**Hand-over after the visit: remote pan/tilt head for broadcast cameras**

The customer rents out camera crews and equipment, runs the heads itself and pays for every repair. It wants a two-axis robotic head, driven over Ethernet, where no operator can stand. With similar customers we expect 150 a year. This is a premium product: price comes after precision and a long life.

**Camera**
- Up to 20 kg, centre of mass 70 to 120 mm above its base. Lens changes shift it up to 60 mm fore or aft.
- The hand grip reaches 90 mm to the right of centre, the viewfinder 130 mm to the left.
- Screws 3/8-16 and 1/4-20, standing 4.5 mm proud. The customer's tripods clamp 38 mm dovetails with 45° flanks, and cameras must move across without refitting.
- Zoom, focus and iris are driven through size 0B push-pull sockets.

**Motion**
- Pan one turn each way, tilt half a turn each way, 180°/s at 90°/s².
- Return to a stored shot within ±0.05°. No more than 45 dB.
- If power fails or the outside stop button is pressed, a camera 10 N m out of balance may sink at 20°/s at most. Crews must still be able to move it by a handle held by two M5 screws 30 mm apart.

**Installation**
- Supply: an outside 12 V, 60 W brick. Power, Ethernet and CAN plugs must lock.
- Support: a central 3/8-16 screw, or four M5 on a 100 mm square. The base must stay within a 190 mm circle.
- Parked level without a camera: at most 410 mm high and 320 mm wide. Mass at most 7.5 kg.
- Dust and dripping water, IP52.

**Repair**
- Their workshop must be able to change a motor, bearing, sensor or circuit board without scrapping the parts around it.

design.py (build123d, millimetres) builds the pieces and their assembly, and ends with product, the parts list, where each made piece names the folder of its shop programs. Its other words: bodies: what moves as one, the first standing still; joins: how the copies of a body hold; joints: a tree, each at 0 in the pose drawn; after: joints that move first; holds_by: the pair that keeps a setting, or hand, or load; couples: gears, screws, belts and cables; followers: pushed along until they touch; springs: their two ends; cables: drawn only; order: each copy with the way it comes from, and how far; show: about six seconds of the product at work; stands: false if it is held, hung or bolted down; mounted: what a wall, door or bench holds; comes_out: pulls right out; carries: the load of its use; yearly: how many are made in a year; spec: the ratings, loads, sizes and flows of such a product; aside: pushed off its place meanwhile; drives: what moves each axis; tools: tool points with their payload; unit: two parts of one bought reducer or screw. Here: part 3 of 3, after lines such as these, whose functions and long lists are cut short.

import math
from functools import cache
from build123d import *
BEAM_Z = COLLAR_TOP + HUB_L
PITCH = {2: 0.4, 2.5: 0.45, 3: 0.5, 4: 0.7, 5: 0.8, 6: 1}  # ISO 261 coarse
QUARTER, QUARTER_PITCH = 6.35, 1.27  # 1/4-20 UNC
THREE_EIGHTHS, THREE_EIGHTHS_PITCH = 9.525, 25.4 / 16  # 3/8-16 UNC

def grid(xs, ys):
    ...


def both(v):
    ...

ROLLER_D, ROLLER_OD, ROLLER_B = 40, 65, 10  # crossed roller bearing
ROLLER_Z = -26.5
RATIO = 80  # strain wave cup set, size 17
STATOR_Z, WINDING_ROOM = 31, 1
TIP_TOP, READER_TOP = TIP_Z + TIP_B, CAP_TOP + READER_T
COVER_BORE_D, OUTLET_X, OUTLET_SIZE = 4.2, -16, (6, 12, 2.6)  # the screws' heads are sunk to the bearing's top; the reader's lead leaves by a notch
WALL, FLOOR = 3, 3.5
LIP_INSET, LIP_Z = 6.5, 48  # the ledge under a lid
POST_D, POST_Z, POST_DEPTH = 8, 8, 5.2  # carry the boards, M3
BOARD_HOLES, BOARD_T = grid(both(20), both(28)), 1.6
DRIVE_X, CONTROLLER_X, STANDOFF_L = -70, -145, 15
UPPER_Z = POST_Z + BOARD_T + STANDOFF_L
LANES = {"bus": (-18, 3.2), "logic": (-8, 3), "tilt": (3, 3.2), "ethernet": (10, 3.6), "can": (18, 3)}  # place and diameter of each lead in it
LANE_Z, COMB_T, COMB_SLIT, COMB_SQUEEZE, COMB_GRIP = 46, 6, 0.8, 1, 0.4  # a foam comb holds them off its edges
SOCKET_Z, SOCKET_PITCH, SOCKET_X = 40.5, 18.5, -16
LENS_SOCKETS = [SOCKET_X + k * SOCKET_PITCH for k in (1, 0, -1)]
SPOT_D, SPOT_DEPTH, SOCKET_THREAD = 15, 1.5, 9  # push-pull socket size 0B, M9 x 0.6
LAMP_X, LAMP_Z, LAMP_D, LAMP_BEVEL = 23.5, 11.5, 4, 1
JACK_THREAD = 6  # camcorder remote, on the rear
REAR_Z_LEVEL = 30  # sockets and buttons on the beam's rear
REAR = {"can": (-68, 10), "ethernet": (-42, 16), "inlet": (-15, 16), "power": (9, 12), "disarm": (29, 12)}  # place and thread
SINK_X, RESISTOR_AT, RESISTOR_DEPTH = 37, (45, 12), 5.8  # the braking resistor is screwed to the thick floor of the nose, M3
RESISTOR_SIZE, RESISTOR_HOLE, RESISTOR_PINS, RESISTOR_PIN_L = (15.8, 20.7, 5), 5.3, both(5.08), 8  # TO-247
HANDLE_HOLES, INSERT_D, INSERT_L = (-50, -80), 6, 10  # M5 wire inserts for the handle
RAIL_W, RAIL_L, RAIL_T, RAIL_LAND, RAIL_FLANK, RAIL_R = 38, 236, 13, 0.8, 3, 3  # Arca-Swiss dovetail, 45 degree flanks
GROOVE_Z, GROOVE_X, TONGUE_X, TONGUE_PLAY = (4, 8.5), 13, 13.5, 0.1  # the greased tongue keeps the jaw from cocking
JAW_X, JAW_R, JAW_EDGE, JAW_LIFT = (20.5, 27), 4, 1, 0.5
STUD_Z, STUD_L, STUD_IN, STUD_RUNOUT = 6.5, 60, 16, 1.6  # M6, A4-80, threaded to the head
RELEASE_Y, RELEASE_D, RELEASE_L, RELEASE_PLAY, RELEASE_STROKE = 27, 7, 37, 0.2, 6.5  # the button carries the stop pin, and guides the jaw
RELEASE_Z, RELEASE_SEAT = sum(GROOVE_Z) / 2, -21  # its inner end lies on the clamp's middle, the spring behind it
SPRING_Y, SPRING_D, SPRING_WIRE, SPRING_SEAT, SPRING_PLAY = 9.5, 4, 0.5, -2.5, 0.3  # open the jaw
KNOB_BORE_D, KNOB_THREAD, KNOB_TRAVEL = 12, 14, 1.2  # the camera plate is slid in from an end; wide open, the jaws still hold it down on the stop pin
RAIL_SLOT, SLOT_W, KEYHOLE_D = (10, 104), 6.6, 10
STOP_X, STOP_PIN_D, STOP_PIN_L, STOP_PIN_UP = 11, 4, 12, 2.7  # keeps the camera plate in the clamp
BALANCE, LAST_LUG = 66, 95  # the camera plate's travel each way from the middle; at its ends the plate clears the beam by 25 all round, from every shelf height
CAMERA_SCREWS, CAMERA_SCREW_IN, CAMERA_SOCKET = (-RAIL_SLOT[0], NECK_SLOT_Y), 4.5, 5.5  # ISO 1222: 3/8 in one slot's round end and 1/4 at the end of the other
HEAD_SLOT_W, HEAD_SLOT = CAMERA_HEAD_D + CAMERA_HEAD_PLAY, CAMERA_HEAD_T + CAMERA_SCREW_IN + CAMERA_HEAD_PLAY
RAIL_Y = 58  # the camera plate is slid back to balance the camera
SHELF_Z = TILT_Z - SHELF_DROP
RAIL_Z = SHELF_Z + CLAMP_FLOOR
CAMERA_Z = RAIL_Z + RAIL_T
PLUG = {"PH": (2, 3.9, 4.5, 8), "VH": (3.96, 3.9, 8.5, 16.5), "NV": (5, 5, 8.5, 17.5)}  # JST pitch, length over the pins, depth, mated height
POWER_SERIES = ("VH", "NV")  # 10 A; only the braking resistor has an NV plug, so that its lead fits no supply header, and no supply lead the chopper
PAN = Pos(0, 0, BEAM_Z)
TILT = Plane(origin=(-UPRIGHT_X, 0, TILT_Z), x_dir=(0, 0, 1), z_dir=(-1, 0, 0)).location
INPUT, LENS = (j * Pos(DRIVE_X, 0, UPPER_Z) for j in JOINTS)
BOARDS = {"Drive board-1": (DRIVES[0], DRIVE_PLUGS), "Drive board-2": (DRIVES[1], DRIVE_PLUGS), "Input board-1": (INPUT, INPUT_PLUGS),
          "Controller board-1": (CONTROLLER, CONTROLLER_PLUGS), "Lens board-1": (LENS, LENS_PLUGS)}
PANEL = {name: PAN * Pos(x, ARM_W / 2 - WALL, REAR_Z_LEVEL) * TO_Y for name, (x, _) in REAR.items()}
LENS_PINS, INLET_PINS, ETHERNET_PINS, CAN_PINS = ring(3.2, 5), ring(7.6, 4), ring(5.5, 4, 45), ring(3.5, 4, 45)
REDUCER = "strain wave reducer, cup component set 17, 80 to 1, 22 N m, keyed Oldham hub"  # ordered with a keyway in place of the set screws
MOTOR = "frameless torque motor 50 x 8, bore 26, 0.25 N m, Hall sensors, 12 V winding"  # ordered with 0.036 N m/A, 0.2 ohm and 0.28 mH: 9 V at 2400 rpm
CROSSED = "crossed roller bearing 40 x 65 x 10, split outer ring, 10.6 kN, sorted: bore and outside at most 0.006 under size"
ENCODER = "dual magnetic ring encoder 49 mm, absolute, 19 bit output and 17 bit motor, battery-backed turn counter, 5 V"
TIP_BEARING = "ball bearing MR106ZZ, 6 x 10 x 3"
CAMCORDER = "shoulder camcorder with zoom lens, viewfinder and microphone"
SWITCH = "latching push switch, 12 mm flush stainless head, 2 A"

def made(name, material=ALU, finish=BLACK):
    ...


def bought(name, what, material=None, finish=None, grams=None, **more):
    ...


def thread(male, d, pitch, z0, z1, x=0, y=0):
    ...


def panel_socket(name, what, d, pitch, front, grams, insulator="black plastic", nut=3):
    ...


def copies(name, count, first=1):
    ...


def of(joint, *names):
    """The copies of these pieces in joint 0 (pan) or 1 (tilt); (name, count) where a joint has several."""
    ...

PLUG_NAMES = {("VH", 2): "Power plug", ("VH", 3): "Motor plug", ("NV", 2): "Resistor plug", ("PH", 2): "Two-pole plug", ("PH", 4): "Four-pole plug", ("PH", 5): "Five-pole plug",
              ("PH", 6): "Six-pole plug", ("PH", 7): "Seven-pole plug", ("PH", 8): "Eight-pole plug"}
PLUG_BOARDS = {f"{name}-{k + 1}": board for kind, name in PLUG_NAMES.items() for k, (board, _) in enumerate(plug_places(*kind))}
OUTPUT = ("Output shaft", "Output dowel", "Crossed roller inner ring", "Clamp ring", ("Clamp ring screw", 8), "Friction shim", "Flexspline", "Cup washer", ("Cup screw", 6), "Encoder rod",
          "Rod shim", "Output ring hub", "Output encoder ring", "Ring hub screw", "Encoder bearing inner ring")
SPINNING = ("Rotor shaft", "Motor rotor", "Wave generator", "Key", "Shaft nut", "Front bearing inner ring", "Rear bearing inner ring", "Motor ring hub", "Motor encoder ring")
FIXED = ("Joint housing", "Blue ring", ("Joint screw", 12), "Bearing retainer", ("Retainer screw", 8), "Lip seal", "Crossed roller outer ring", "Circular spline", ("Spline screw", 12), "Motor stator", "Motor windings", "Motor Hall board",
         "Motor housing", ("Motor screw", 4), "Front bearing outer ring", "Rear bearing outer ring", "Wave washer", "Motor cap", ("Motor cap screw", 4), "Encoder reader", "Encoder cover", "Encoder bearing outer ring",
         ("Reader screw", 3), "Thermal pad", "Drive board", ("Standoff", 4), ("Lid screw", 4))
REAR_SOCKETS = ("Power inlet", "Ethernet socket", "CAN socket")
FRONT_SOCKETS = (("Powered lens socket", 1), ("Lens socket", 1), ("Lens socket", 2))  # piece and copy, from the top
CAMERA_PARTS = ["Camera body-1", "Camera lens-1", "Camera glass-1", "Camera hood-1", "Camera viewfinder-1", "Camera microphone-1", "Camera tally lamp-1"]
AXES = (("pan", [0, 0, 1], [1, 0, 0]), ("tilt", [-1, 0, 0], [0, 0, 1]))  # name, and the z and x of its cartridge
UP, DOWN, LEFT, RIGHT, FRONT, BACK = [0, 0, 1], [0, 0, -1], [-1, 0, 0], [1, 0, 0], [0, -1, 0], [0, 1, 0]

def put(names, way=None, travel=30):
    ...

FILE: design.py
def cartridge(k):
    """A joint is built, greased and run in on the bench."""
    name, top, _ = AXES[k]
    end = [-v for v in top]
    step = lambda way, *names, travel=70: put(of(k, *names), way, travel)
    group = lambda what, *steps: {"group": f"{name} {what}", "steps": list(steps)}
    return group(
        "joint", step(None, "Joint housing"), step(end, "Circular spline"), step(end, ("Spline screw", 12)),
        group("output", step(None, "Output shaft"), step(end, "Output dowel"), step(top, "Crossed roller inner ring", "Crossed roller outer ring"), step(top, "Clamp ring"), step(top, ("Clamp ring screw", 8)),
              step(top, "Friction shim"), step(top, "Flexspline"), step(top, "Cup washer"), step(top, ("Cup screw", 6)), step(top, "Encoder rod")),
        put(f"@{name} output", end, 100),
        group("retainer", step(None, "Bearing retainer"), step(end, "Lip seal")), put(f"@{name} retainer", end), step(end, ("Retainer screw", 8)),
        group("motor", step(None, "Motor housing"), step(top, "Front bearing inner ring", "Front bearing outer ring"), step(top, "Motor stator", "Motor windings", "Motor Hall board"),
              group("rotor", step(None, "Rotor shaft"), step(top, "Motor rotor"), step(top, "Rear bearing inner ring", "Rear bearing outer ring")),
              put(f"@{name} rotor", top, 60), step(top, "Wave washer"), step(top, "Motor cap"), step(top, ("Motor cap screw", 4)),
              {"put": of(k, "Key"), "path": [[0, 5, 0], [25 * v for v in end]]}, step(end, "Wave generator"), step(end, "Shaft nut"),
              group("motor ring", step(None, "Motor ring hub"), step(top, "Motor encoder ring")), put(f"@{name} motor ring", top)),
        put(f"@{name} motor", top, 70), step(top, ("Motor screw", 4)), step(top, "Rod shim"),
        group("output ring", step(None, "Output ring hub"), step(top, "Output encoder ring")), put(f"@{name} output ring", top), step(top, "Ring hub screw"), step(top, "Encoder reader"),
        group("cover", step(None, "Encoder cover"), step(end, "Encoder bearing inner ring", "Encoder bearing outer ring")), put(f"@{name} cover", top), step(top, ("Reader screw", 3)), step(top, "Blue ring"))


def fitted(board, way):
    """A board with its headers soldered on, lowered into the arm."""
    return [{"group": board[:-2] + board[-1], "steps": [put(board), put([p for p, b in PLUG_BOARDS.items() if b == board], way)]}, put("@" + board[:-2] + board[-1], way, 70)]


def from_inside(names, inward, out):
    """A socket goes down into the arm and then out through its wall."""
    return {"put": names, "path": [[17 * v for v in inward], [60 * v for v in out]]}


def pan(x, y, z):
    return (PAN * Pos(x, y, z)).position


def tilt(x, y, z):
    return (TILT * Pos(x, y, z)).position


def above(board, name, height=0):
    """The top of a plug, or the point at a height in the arm over it."""
    place, table = BOARDS[board]
    series, _, x, y = table[name]
    level = UPPER_Z if place in (INPUT, LENS) else POST_Z
    return (place * Pos(x, y, height - level if height else BOARD_T + PLUG[series][3])).position


def into(board, name, height):
    return above(board, name, height), above(board, name)


def out_of(board, name, height):
    return above(board, name), above(board, name, height)


def cable(d, finish, *corners, body="arm"):
    """A lead along straight runs, bent at each corner on a radius of 3.1 diameters."""
    corners = [Vector(c) for c in corners]
    ways = [(b - a).normalized() for a, b in zip(corners, corners[1:])]
    marks = [(corners[0], ways[0])]
    for corner, a, b in zip(corners[1:], ways, ways[1:]):
        reach = 3.1 * d * math.tan(math.radians(a.get_angle(b)) / 2)
        marks += [(corner - a * reach, a), (corner + b * reach, b)]
    marks.append((corners[-1], ways[-1]))
    return {"d": d, "finish": finish, "through": [[body, [round(v, 2) for v in p], [round(v, 3) for v in w]] for p, w in marks]}


def elbow(lane, height):
    """A lane from the beam through the comb and the throat into the upright."""
    y = LANES[lane][0]
    return pan(-100, y, LANE_Z), pan(-158, y, LANE_Z), tilt(-230.5, y, height)


def joint_cables(k):
    on, drive, outlet = (pan, tilt)[k], f"Drive board-{k + 1}", READER_TOP + OUTLET_SIZE[2] / 2
    return [cable(3.5, "red plastic", on(-22.5, 0, 44), on(-38, 0, 44), on(-38, 36.5, 44), *into(drive, "motor", 44)),
            cable(2, "grey plastic", on(23, 0, 43.8), on(38, 0, 43.8), on(38, -22, 34), on(14, -37, 28), on(-30, -48, 28), on(-58, -48, 30), *into(drive, "hall", 30)),
            cable(2.4, "grey plastic", on(OUTLET_X - OUTLET_SIZE[0] / 2, 0, outlet), on(-34, 0, outlet), on(-41, -24, 44), *into(drive, "encoder", 30))]


def switch_leads(name, height, *corners):
    """Two wires, from a switch's terminals to its plug on the input board."""
    ends = lambda side: [pan(REAR[name][0] + 1.5 * side, y, REAR_Z_LEVEL) for y in (43, 36 + side)]
    return [cable(1.4, "yellow plastic", *ends(side), *[p + (0, 0, 0.9 * side) for p in corners], *[p - (side, 0, 0) for p in into("Input board-1", name, height + 0.9 * side)]) for side in both(1)]


def resistor_leads():
    """Two wires, from the chopper's plug round the motor to the resistor's sleeved pins."""
    tip, level = RESISTOR_AT[1] + RESISTOR_HOLE - RESISTOR_SIZE[1] - RESISTOR_PIN_L, POST_Z + RESISTOR_SIZE[2] / 2
    return [cable(2, "white silicone", *[p - (2 * side, 0, 0) for p in out_of("Input board-1", "resistor", 53 + 1.5 * side)], pan(-40, -52, 53 + 1.5 * side), pan(18, -57, 36 + 1.5 * side),
                  *[pan(RESISTOR_AT[0] + pin, y, level) for y in (tip - 20, tip)]) for side, pin in zip(both(1), RESISTOR_PINS)]

def cables():
    pan_drive, tilt_drive, inlet, controller, lens = BOARDS
    rear = lambda name, y, z=REAR_Z_LEVEL: pan(REAR[name][0], y, z)
    socket = lambda k, y: tilt(LENS_SOCKETS[k], y, SOCKET_Z)
    return [
        *joint_cables(0), *joint_cables(1),
        cable(3.5, "red plastic", rear("inlet", 51), rear("inlet", 40), pan(-32, 40, 54.5), *into(inlet, "inlet", 54.5)),
        cable(2, "yellow plastic", *[rear("inlet", y, REAR_Z_LEVEL - INLET_PINS[1][1]) for y in (51, 40)], pan(-34, 24, 41), *into(inlet, "stop", 41)),
        *switch_leads("power", 41, pan(34, 27, 27), pan(42, -10, 26), pan(22, -42, 18), pan(-22, -42, 18), pan(-38, -20, 41)),
        *switch_leads("disarm", 46, pan(52, 18, 30), pan(52, -16, 36), pan(24, -45, 34), pan(-20, -52, 36), pan(-46, -36, 46)),
        *resistor_leads(),
        cable(3.2, "red plastic", *out_of(inlet, "pan", 56.5), *into(pan_drive, "supply", 56.5)),
        cable(LANES["tilt"][1], "red plastic", *out_of(inlet, "tilt", 53), pan(-67, 3, 53), pan(-86, 3, LANE_Z), *elbow("tilt", 44)[1:], tilt(-120, 3, 44), tilt(-104, 36.5, 44), *into(tilt_drive, "supply", 44)),
        cable(LANES["logic"][1], "red plastic", *out_of(inlet, "logic", LANE_Z), *elbow("logic", 36), tilt(-165, -8, 36), *into(controller, "supply", 36)),
        cable(LANES["bus"][1], "violet plastic", *out_of(pan_drive, "bus", LANE_Z), pan(-91, -18, LANE_Z), *elbow("bus", 32)[1:], *into(controller, "pan", 32)),
        cable(LANES["ethernet"][1], "blue plastic", rear("ethernet", 50), rear("ethernet", 34), pan(-53, 21, 39), pan(-68, 10, LANE_Z), *elbow("ethernet", 38)[1:], tilt(-165, 10, 38), *into(controller, "ethernet", 38)),
        cable(LANES["can"][1], "violet plastic", rear("can", 53), rear("can", 45.5), pan(-88, 40, 40), *elbow("can", 32), *into(controller, "can", 32)),
        cable(LANES["bus"][1], "violet plastic", *out_of(controller, "tilt", 32), *into(tilt_drive, "bus", 32)),
        cable(3, "grey plastic", *out_of(controller, "lens", 53), *into(lens, "link", 53)),
        cable(2.5, "black plastic", socket(0, -49.5), socket(0, -38), tilt(-14, -38, 53), tilt(-60, -38, 53), *into(lens, "motors", 53)),
        cable(2.5, "black plastic", socket(1, -49.5), socket(1, -36), tilt(-36, -24, 49), *into(lens, "fujinon", 49)),
        cable(2.5, "black plastic", socket(2, -49.5), socket(2, -30), tilt(-42, -8, 44), *into(lens, "canon", 44)),
        cable(1.6, "green plastic", tilt(LAMP_X, -58, LAMP_Z), tilt(LAMP_X, -52, LAMP_Z), tilt(-30, -54, 20), tilt(-46, -50, 46), *into(lens, "lamp", 46)),
        cable(2, "black plastic", tilt(SOCKET_X, 49.5, SOCKET_Z), tilt(SOCKET_X, 38, SOCKET_Z), tilt(-36, 22, 51), *into(lens, "remote", 51)),
        cable(5, "black rubber", *[(x, y, CAMERA_Z + z) for x, y, z in ((-68, -70, 139.5), (-81, -72, 127), (-78, -76, 108), (-62, -80, 94))], body="camera"),
        cable(3.5, "black rubber", *[(x, -52, CAMERA_Z + z) for x, z in ((-69, 82), (-71, 127), (-46, 127), (-42, 88.4))], body="camera"),
    ]


product = {
    "name": "Robotic camera pan/tilt head",
    "yearly": 150,
    "pieces": {k: v for entry in [
        made("Base flange"), made("Joint housing"), made("Blue ring", finish="#1f72d8 anodised aluminium"), made("Bearing retainer"),
        made("Output shaft", "aluminium 7075-T6", "#4a4a48 hard anodised aluminium"), made("Clamp ring", "aluminium 7075-T6", "aluminium"), made("Cup washer", "steel C45", "blackened steel"),
        made("Motor housing", finish="aluminium"), made("Motor cap", finish="aluminium"), made("Rotor shaft", "stainless steel 303", "stainless steel"),
        made("Motor ring hub", "stainless steel 303", "stainless steel"), made("Encoder rod", "stainless steel 303", "ground steel"), made("Output ring hub", "stainless steel 303", "stainless steel"), made("Encoder cover", finish="aluminium"),
        made("Beam"), made("Beam lid"), made("Upright"), made("Upright cover"), made("Beam gasket", "foam", "black foam"), made("Upright gasket", "foam", "black foam"), made("Cable comb", "foam", "black foam"),
        made("Tilt plate"), made("Badge", "aluminium 5052-H32", "aluminium"), made("Shelf"), made("Clamp body"), made("Clamp jaw"), made("Clamp knob", finish="aluminium"),
        made("Jaw spring", "stainless steel 304", "stainless steel"), made("Release button", "stainless steel 303", "stainless steel"), made("Release spring", "stainless steel 304", "stainless steel"), made("Camera plate"),
        *[made(name, "FR4", "green") for name in ("Drive board", "Input board", "Controller board", "Lens board")],
        bought("Circular spline", REDUCER, "cast iron", "grey steel", 75), bought("Flexspline", REDUCER, "alloy steel", "bright steel", 30), bought("Wave generator", REDUCER, "bearing steel", "bright steel", 45),
        bought("Motor stator", MOTOR, "laminated silicon steel", "steel", 39.6), bought("Motor windings", MOTOR, "copper, potted", "copper", 43),
        bought("Motor rotor", MOTOR, "steel ring with neodymium magnets", "nickel", 32.5), bought("Motor Hall board", MOTOR, "glass-epoxy board", "green", 1.9),
        bought("Crossed roller outer ring", CROSSED, "bearing steel", "ground steel", 92.7), bought("Crossed roller inner ring", CROSSED, "bearing steel", "ground steel", 67.3),
        bought("Front bearing inner ring", "BEARING 6801"), bought("Front bearing outer ring", "BEARING 6801"), bought("Rear bearing inner ring", "BEARING 6800"), bought("Rear bearing outer ring", "BEARING 6800"),
        bought("Wave washer", "nested wave spring washer for bearing 626, 18.6 x 15.3, two turns of 0.25, 2.25 high free, 55 N at 1.15", "spring steel", "bright steel", 0.34, flexible=True),
        bought("Friction shim", "diamond-coated friction shim 27.2 x 11.2 x 0.2, six holes on 19", "spring steel, nickel plated", "nickel", 0.7),
        bought("Rod shim", "precision shim 2 x 3 x 0.5, from a set of 0.1 to 0.9 in steps of 0.05", "stainless steel 304", "stainless steel", 0.015),
        bought("Lip seal", "rotary shaft seal 50 x 58 x 4, type G, nbr", "rubber", "black rubber", 4.5),
        bought("Encoder reader", ENCODER, "glass-epoxy board", "green", 8), bought("Motor encoder ring", ENCODER, "stainless steel with a magnetic track", "blackened steel", 14),
        bought("Output encoder ring", ENCODER, "stainless steel with a magnetic track", "blackened steel", 5),
        bought("Encoder bearing inner ring", TIP_BEARING, "bearing steel", "ground steel", 0.2), bought("Encoder bearing outer ring", TIP_BEARING, "bearing steel", "ground steel", 0.5),
        bought("Braking resistor", "power film resistor TO-247, 2.2 ohm, 100 W on a heat sink, insulated back", "ceramic and epoxy", "black plastic", 4),
        bought("Key", "parallel key DIN6885 A 2 x 2 x 8, steel C45", "steel C45", "bright steel", 0.24), bought("Shaft nut", "ISO4035 M8x0.75"),
        *[bought(name, what, finish="blackened steel") for name, what in {
            "Base screw": "ISO4762 M5x20", "Joint screw": "ISO4762 M3x12", "Retainer screw": "ISO4762 M2.5x8", "Clamp ring screw": "ISO10642 M3x8", "Cup screw": "ISO4762 M3x12", "Spline screw": "ISO4762 M3x12",
            "Motor screw": "ISO4762 M2.5x8", "Ring hub screw": "ISO4762 M2x6", "Resistor screw": "ISO4762 M3x10",
            "Motor cap screw": "ISO4762 M2.5x8", "Reader screw": "ISO4762 M2x6", "Lid screw": "ISO10642 M5x10", "Seam bolt": "ISO4762 M5x45", "Plate screw": "ISO10642 M5x16", "Shelf screw": "ISO4762 M6x16",
            "Clamp screw": "ISO4762 M5x16"}.items()],
        *[bought(name, what, finish="stainless steel") for name, what in {
            "Board screw": "ISO7380 M3x6", "Output dowel": "ISO2338 4x8", "Seam dowel": "ISO2338 5x12", "Shelf dowel": "ISO2338 4x12"}.items()],
        bought("Clamp stud", "socket cap screw M6 x 60, fully threaded, A4-80", "stainless steel 316", "stainless steel", 13, threads=[thread(True, 6, PITCH[6], 0, -STUD_L)]),
        bought("Stop pin", "hardened dowel pin 4 m6 x 12, stainless steel C1, ISO 8734", "stainless steel 420, hardened", "ground steel", 1.2),
        bought("Standoff", "male-female hexagon standoff M3 x 15 + 6, 5.5 across flats, brass", "brass", "brass", 3.3, threads=[thread(True, 3, 0.5, 0, -6), thread(False, 3, 0.5, STANDOFF_L, STANDOFF_L - 7)]),
        bought("Handle insert", "wire thread insert M5 x 10", "stainless steel 304", "stainless steel", 0.5, threads=[thread(True, INSERT_D, 0.8, 0, -INSERT_L), thread(False, 5, 0.8, 0, -INSERT_L)]),
        *[bought(name, f"camera screw {size} UNC, low slotted head, captive, necked", "stainless steel 304", "stainless steel", grams, threads=[thread(True, d, pitch, HEAD_SLOT - RAIL_T, HEAD_SLOT - RAIL_T - CAMERA_SCREW_IN)])
          for name, size, d, pitch, grams in (("Large camera screw", "3/8-16", THREE_EIGHTHS, THREE_EIGHTHS_PITCH, 6.6), ("Small camera screw", "1/4-20", QUARTER, QUARTER_PITCH, 4))],
        bought("Bubble level", "round bubble level 15 x 6", "acrylic", "white plastic", 1.2), bought("Thermal pad", "self-adhesive thermal gap pad 28 x 16 x 5, 3 W/mK", "silicone", "light blue silicone", 6),
        *[bought(name, f"JST {series} board header with crimp plug, {poles} poles, {10 if series in POWER_SERIES else 2} A", "pa66", "white plastic", poles * (0.8 if series in POWER_SERIES else 0.15)) for (series, poles), name in PLUG_NAMES.items()],
        panel_socket("Powered lens socket", "push-pull panel socket size 0B, 6 contacts, 2.5 A", SOCKET_THREAD, 0.6, 4.3, 5, "beige plastic", 2.5),
        panel_socket("Lens socket", "push-pull panel socket size 0B, 5 contacts, 4 A", SOCKET_THREAD, 0.6, 4.3, 5, "beige plastic", 2.5),
        panel_socket("Power inlet", "locking DC power inlet, 16 mm, 2 power pins of 7 A and 2 signal pins", 16, 1, 11.5, 9.6, nut=2),
        panel_socket("Ethernet socket", "locking Ethernet panel socket M12, D-coded, 4 pins", 16, 1.5, 10, 17),
        panel_socket("CAN socket", "locking CAN panel socket M8, 4 pins, 3 A", 10, 0.75, 8, 4.5, nut=2.5),
        bought("Remote jack", "camcorder remote jack 3.5 mm, 3 poles, with nut", "brass and pa6", "nickel", 1.2, threads=[thread(True, JACK_THREAD, 0.5, 0, 4.5)]),
        bought("Remote jack nut", "camcorder remote jack 3.5 mm, 3 poles, with nut", "brass, nickel plated", "nickel", 0.4, threads=[thread(False, JACK_THREAD, 0.5, 0, 1.8)]),
        bought("Switch body", SWITCH, "stainless steel 304", "stainless steel", 5, threads=[thread(True, 12, 0.75, WALL, WALL - 12)]), bought("Switch button", SWITCH, "stainless steel 304", "stainless steel", 0.8),
        bought("Switch nut", SWITCH, "nickel brass", "nickel", 1.1, threads=[thread(False, 12, 0.75, 0, 3)]),
        bought("Status lamp", "panel LED 4 mm with leads, green, 2 V 10 mA", "epoxy", "#55705a plastic", 0.3),
        bought("Camera body", CAMCORDER, "magnesium and plastic", "#1b1b1c plastic", 2700, prop=True,
               threads=[thread(False, d, pitch, 0, CAMERA_SOCKET, y=RAIL_Y + y) for y, d, pitch in zip(CAMERA_SCREWS, (THREE_EIGHTHS, QUARTER), (THREE_EIGHTHS_PITCH, QUARTER_PITCH))]),
        *[bought(name, CAMCORDER, material, finish, grams, prop=True) for name, material, finish, grams in (
            ("Camera lens", "aluminium and glass", "#161616 plastic", 1100), ("Camera glass", "glass", "#16302e glass", 60), ("Camera hood", "ABS", "#262624 plastic", 50),
            ("Camera viewfinder", "ABS", "#2c2c2e plastic", 420), ("Camera microphone", "ABS", "#222222 rubber", 70), ("Camera tally lamp", "PC", "white plastic", 1))],
    ] for k, v in entry.items()},
    "bodies": {
        "base": ["Base flange-1", "Bubble level-1", *copies("Base screw", 8), *of(0, *OUTPUT)],
        "arm": ["Beam-1", "Beam lid-1", "Beam gasket-1", "Upright-1", "Upright cover-1", "Upright gasket-1", "Cable comb-1", *copies("Seam bolt", 4), *copies("Seam dowel", 2), *of(0, *FIXED), *of(1, *FIXED),
                "Input board-1", "Lens board-1", "Controller board-1", *copies("Board screw", 12), *PLUG_BOARDS, "Braking resistor-1", "Resistor screw-1",
                "Status lamp-1", "Remote jack-1", "Remote jack nut-1", *copies("Switch body", 2), *copies("Switch nut", 2),
                *[f"{s}{part}-{k}" for part in ("", " insert", " contacts", " nut") for s, k in [*FRONT_SOCKETS, *grid(REAR_SOCKETS, [1])]]],
        "pan rotor": of(0, *SPINNING),
        "tilt rotor": of(1, *SPINNING),
        "cradle": ["Tilt plate-1", *copies("Plate screw", 8), "Badge-1", *copies("Handle insert", 2), "Shelf-1", *copies("Shelf screw", 2), *copies("Shelf dowel", 2), "Clamp body-1", *copies("Clamp screw", 4),
                   "Clamp stud-1", "Release spring-1", *copies("Jaw spring", 2), *of(1, *OUTPUT)],
        "catch": ["Release button-1", "Stop pin-1"],
        "jaw": ["Clamp jaw-1"],
        "knob": ["Clamp knob-1"],
        "camera": ["Camera plate-1", *CAMERA_PARTS],
        "large screw": ["Large camera screw-1"],
        "small screw": ["Small camera screw-1"],
        "power button": ["Switch button-1"],
        "disarm button": ["Switch button-2"],
    },
    "joins": [
        *[[*of(k, a, b), how] for k in (0, 1) for a, b, how in (
            ("Motor stator", "Motor housing", "glue"), ("Motor rotor", "Rotor shaft", "glue"), ("Motor encoder ring", "Motor ring hub", "glue"), ("Output encoder ring", "Output ring hub", "glue"),
            ("Encoder rod", "Output shaft", "glue"), ("Shaft nut", "Rotor shaft", "glue"), ("Motor ring hub", "Rotor shaft", "glue"), ("Output dowel", "Output shaft", "press"), ("Lip seal", "Bearing retainer", "press"),
            ("Front bearing inner ring", "Rotor shaft", "press"), ("Rear bearing inner ring", "Rotor shaft", "press"), ("Front bearing outer ring", "Motor housing", "press"), ("Encoder bearing outer ring", "Encoder cover", "press"))],
        *[[plug, board, "solder"] for plug, board in PLUG_BOARDS.items()],
        *[[dowel, "Upright-1", "press"] for dowel in copies("Seam dowel", 2)], *[[dowel, "Shelf-1", "press"] for dowel in copies("Shelf dowel", 2)],
        ["Stop pin-1", "Release button-1", "press"], ["Clamp stud-1", "Clamp body-1", "glue"], ["Cable comb-1", "Beam-1", "press"],
        ["Bubble level-1", "Base flange-1", "glue"], ["Badge-1", "Tilt plate-1", "glue"], ["Status lamp-1", "Upright-1", "glue"], ["Thermal pad-1", "Beam-1", "glue"], ["Thermal pad-2", "Upright-1", "glue"],
        *[[f"{s}{inner}-{k}", f"{s}{outer}-{k}", "press"] for s, k in [*FRONT_SOCKETS, *grid(REAR_SOCKETS, [1])] for inner, outer in ((" insert", ""), (" contacts", " insert"))],
    ],
    # Tilt has its whole range from every shelf height and at any balance: the camera plate clears the beam by 25.
    # A long rig can still meet the beam. So the head is delivered with tilt limited to 25 degrees each way;
    # the user sets wider limits for each rig by leading it to them with the handle, and stops 25 short of the beam
    "joints": [
        {"name": "pan", "type": "hinge", "on": "base", "moves": "arm", "at": [0, 0, BEAM_Z + ROLLER_Z + ROLLER_B / 2], "axis": UP, "range": [-360, 360]},
        {"name": "tilt", "type": "hinge", "on": "arm", "moves": "cradle", "at": list(tilt(0, 0, ROLLER_Z + ROLLER_B / 2)), "axis": LEFT, "range": [-180, 180]},
        {"name": "pan rotor", "type": "hinge", "on": "arm", "moves": "pan rotor", "at": list(pan(0, 0, STATOR_Z)), "axis": UP},
        {"name": "tilt rotor", "type": "hinge", "on": "arm", "moves": "tilt rotor", "at": list(tilt(0, 0, STATOR_Z)), "axis": LEFT},
        {"name": "knob", "type": "screw", "on": "cradle", "moves": "knob", "at": [JAW_X[1], 0, SHELF_Z + STUD_Z], "axis": RIGHT, "pitch": PITCH[6], "range": [0, 360 * KNOB_TRAVEL / PITCH[6]]},
        {"name": "jaw", "type": "slide", "on": "cradle", "moves": "jaw", "at": [JAW_X[0], 0, SHELF_Z + STUD_Z], "axis": RIGHT, "range": [0, KNOB_TRAVEL]},
        {"name": "balance", "type": "slide", "on": "cradle", "moves": "camera", "at": [0, 0, RAIL_Z], "axis": BACK, "after": {"knob": 180}, "holds_by": ["Clamp jaw-1", "Camera plate-1"],
         "range": [end - RAIL_Y for end in both(BALANCE)]},
        {"name": "release", "type": "slide", "on": "cradle", "moves": "catch", "at": [STOP_X, RELEASE_Y, SHELF_Z + RELEASE_Z], "axis": LEFT, "range": [0, RELEASE_STROKE]},
        # Undone, the small screw lies on the camera plate's web; the large one lies on the web's thread, and comes out only if it is wound on through that
        *[{"name": f"{name} screw", "type": "screw", "on": "camera", "moves": f"{name} screw", "at": [0, RAIL_Y + y, CAMERA_Z], "axis": DOWN, "pitch": pitch, "range": [0, math.floor(360 * CAMERA_SCREW_IN / pitch)],
           "comes_out": name == "large"}
          for name, y, pitch in zip(("large", "small"), CAMERA_SCREWS, (THREE_EIGHTHS_PITCH, QUARTER_PITCH))],
        *[{"name": f"{name} button", "type": "slide", "on": "arm", "moves": f"{name} button", "at": list(PANEL[name].position), "axis": FRONT, "range": [0, 1.5]} for name in ("power", "disarm")],
    ],
    "couples": [{"follows": f"{name} rotor", "drive": name, "ratio": ratio, "between": of(k, "Wave generator", "Flexspline"), "unit": True} for k, (name, ratio) in enumerate((("pan", RATIO), ("tilt", -RATIO)))],
    "followers": [{"joint": "jaw", "between": ["Clamp jaw-1", "Clamp knob-1"], "toward": 1}],
    "springs": [{"copy": f"Jaw spring-{k + 1}", "from": ["cradle", [SPRING_SEAT, y, SHELF_Z + sum(GROOVE_Z) / 2]], "to": ["jaw", [TONGUE_X, y, SHELF_Z + sum(GROOVE_Z) / 2]]} for k, y in enumerate(both(SPRING_Y))]
    + [{"copy": "Release spring-1", "from": ["cradle", [RELEASE_SEAT, RELEASE_Y, SHELF_Z + RELEASE_Z]], "to": ["catch", [0, RELEASE_Y, SHELF_Z + RELEASE_Z]]}],
    # 0.25 N m x 80 x 0.75 gives 15 N m; the drives' limit of 10 A gives 21
    "drives": [{"joint": name, "by": of(k, "Motor stator", "Motor rotor"), "rated": 15, "peak": 21, "speed": 180, "brake": False} for k, name in enumerate(("pan", "tilt"))],
    "tools": [{"on": "Camera plate-1", "at": [0, 0, CAMERA_Z], "payload_kg": 20}],
    # Rails, all from the outside 12 V 5 A supply through the inlet, a 6.3 A fuse, a reverse guard and a shunt on the input board. The controller reads the shunt and slows the axes to keep within 5 A:
    #   logic 12 V, 1.5 A, fused at 2 A: power button -> controller board -> lens board, and by the two bus leads both drives' logic
    #   RUN 12 V, 0.15 A, the stop chain: logic -> disarm button -> the inlet's two signal pins (an outside stop button, or a link in the plug) -> motor relay, soft start, gate drivers and shorting relays
    #   motor 12 V, 3.5 A: soft start -> ideal diode -> motor relay -> both drive boards. At rest a motor at its 10 A peak draws 2 A of it; one axis has its full speed up to 9 N m
    #   braking: a chopper on the motor rail puts up to 93 W into the 2.2 ohm resistor in the nose, by the white leads and their own plug
    #   lens motors 12 V, fused at 1.1 A on the lens board, at the six-contact socket only; zoom and focus demands 2.5 to 7.5 V from its amplifier
    #   5 V, 0.2 A from a converter on each drive board: its Hall sensors and encoder
    #   3.3 V, 0.3 A from a converter or regulator on each board
    #   KEEP 3 V from the controller's CR2032, by the bus and encoder leads: the turn counters, so that the pan axis knows its winding after a power cut
    # Each motor (7 A rated, 10 A peak): its drive board's bridge, by the red three-core lead; its Hall sensors and thermistor, and the encoder of motor and output: the same board, by the two grey leads
    # Without RUN two relays on each drive board short the windings: about 40 N m s/rad at the joint, so that a camera 11 N m out of balance sinks at under 20 degrees a second.
    # The windings' inductance holds that to 13 A and 25 N m, at 50 degrees a second; it is 21 N m at 90 and 13 at 180. The supply's limit (full speed up to 9 N m, 90 degrees a second at 15)
    # is kept to downhill as well, so that the short always outweighs the load by 4 N m or more
    # There is no friction brake and no fan: the camera is balanced, until the reducer's own 3 N m hold it at any angle, and the handle must turn both axes. The controller warns of more unbalance than that
    # Drives: CAN from the controller, by the violet leads. Ethernet and outside CAN sockets: controller. Lens sockets, remote jack and lamp: lens board. No lead crosses a joint.
    # The head has no pass-through. The outside leads go from their locking plugs to the beam's tie eye, and on in a slack loop of 1.5 m to the support; a full turn winds 0.5 m of it.
    # The pan drive stops at 3 N m more than its move and the load's weight need, so that a loop which snags pulls with 40 N
    "cables": cables(),
    "order": [
        put("Beam-1"),
        {"group": "upright", "steps": [put("Upright-1"), put(copies("Seam dowel", 2), RIGHT)]}, put("@upright", LEFT), put(copies("Seam bolt", 4), LEFT, 100),
        put("Braking resistor-1", UP, 70), put("Resistor screw-1", UP, 70),
        *[from_inside([f"{s}{part}-1" for part in ("", " insert", " contacts")], FRONT, UP) for s in REAR_SOCKETS], put([f"{s} nut-1" for s in REAR_SOCKETS], BACK),
        *[put([f"Switch body-{k}", f"Switch button-{k}"], BACK) for k in (1, 2)], {"put": copies("Switch nut", 2), "path": [[0, -22, 0], [0, 0, 60]]},
        *[from_inside([f"{s}{part}-{k}" for part in ("", " insert", " contacts")], BACK, LEFT) for s, k in FRONT_SOCKETS], put([f"{s} nut-{k}" for s, k in FRONT_SOCKETS], FRONT),
        from_inside(["Status lamp-1"], BACK, LEFT), from_inside(["Remote jack-1"], FRONT, LEFT), put("Remote jack nut-1", BACK),
        cartridge(0), put("@pan joint", DOWN, 70), put(of(0, ("Joint screw", 12)), UP, 80),
        cartridge(1), put("@tilt joint", RIGHT, 70), put(of(1, ("Joint screw", 12)), LEFT, 80),
        put("Thermal pad-1", UP, 70), *fitted("Drive board-1", UP), put(of(0, ("Standoff", 4)), UP, 70), *fitted("Input board-1", UP), put(copies("Board screw", 4), UP, 50),
        put("Thermal pad-2", LEFT, 70), *fitted("Drive board-2", LEFT), put(of(1, ("Standoff", 4)), LEFT, 70), *fitted("Lens board-1", LEFT), *fitted("Controller board-1", LEFT), put(copies("Board screw", 8, 5), LEFT, 70),
        {"put": ["Cable comb-1"], "path": [[LIP_INSET + 1, 0, 0], [0, 0, 70]]},
        put("Beam gasket-1", UP), put("Beam lid-1", UP), put(of(0, ("Lid screw", 4)), UP), put("Upright gasket-1", LEFT), put("Upright cover-1", LEFT), put(of(1, ("Lid screw", 4)), LEFT),
        {"group": "flange", "steps": [put("Base flange-1"), put("Bubble level-1", UP)]}, put("@flange", DOWN), put(copies("Base screw", 8), DOWN),
        {"group": "cradle", "steps": [
            put("Shelf-1"), put(copies("Shelf dowel", 2), LEFT),
            {"group": "clamp", "steps": [put("Clamp body-1"), put("Release spring-1", RIGHT, 50), put("Release button-1", RIGHT), put("Stop pin-1", UP),
                                         put(copies("Jaw spring", 2), RIGHT), put("Clamp jaw-1", RIGHT), put("Clamp knob-1", RIGHT), put("Clamp stud-1", RIGHT, 70)]},
            put("@clamp", UP), put(copies("Clamp screw", 4), DOWN), put("Tilt plate-1", LEFT), put(copies("Shelf screw", 2), LEFT), put(copies("Handle insert", 2), FRONT)]},
        put("@cradle", RIGHT), put(copies("Plate screw", 8), RIGHT), put("Badge-1", RIGHT),
        {"group": "camera", "steps": [put("Camera plate-1"), put("Large camera screw-1", DOWN), {"put": ["Small camera screw-1"], "path": [[0, RAIL_SLOT[1] - CAMERA_SCREWS[1], 0], [0, 0, -30]]}, put(CAMERA_PARTS, UP)]},
        {**put("@camera", FRONT, 280), "aside": {copy: [-RELEASE_STROKE, 0, 0] for copy in ("Release button-1", "Stop pin-1")}},
    ],
    "show": [{"move": {"pan": -50, "tilt": 25}, "seconds": 1.2}, {"move": {"pan": 60, "tilt": -25}, "seconds": 1.6}, {"move": {"pan": 360, "tilt": 30}, "seconds": 2.2}, {"move": {"pan": 300, "tilt": -45}, "seconds": 1}, {"move": {"pan": 360, "tilt": 0}, "seconds": 1}],
    "carries": [{"on": ["Clamp body-1"], "newtons": 200}],
    "stands": False, "mounted": ["Base flange-1"],
    "spec": {"grams": 6700, "volts": 12, "watts": 60, "ip": 52, "mates": [["Base flange-1", "3/8-16"], ["Camera plate-1", "1/4-20"]]},
}
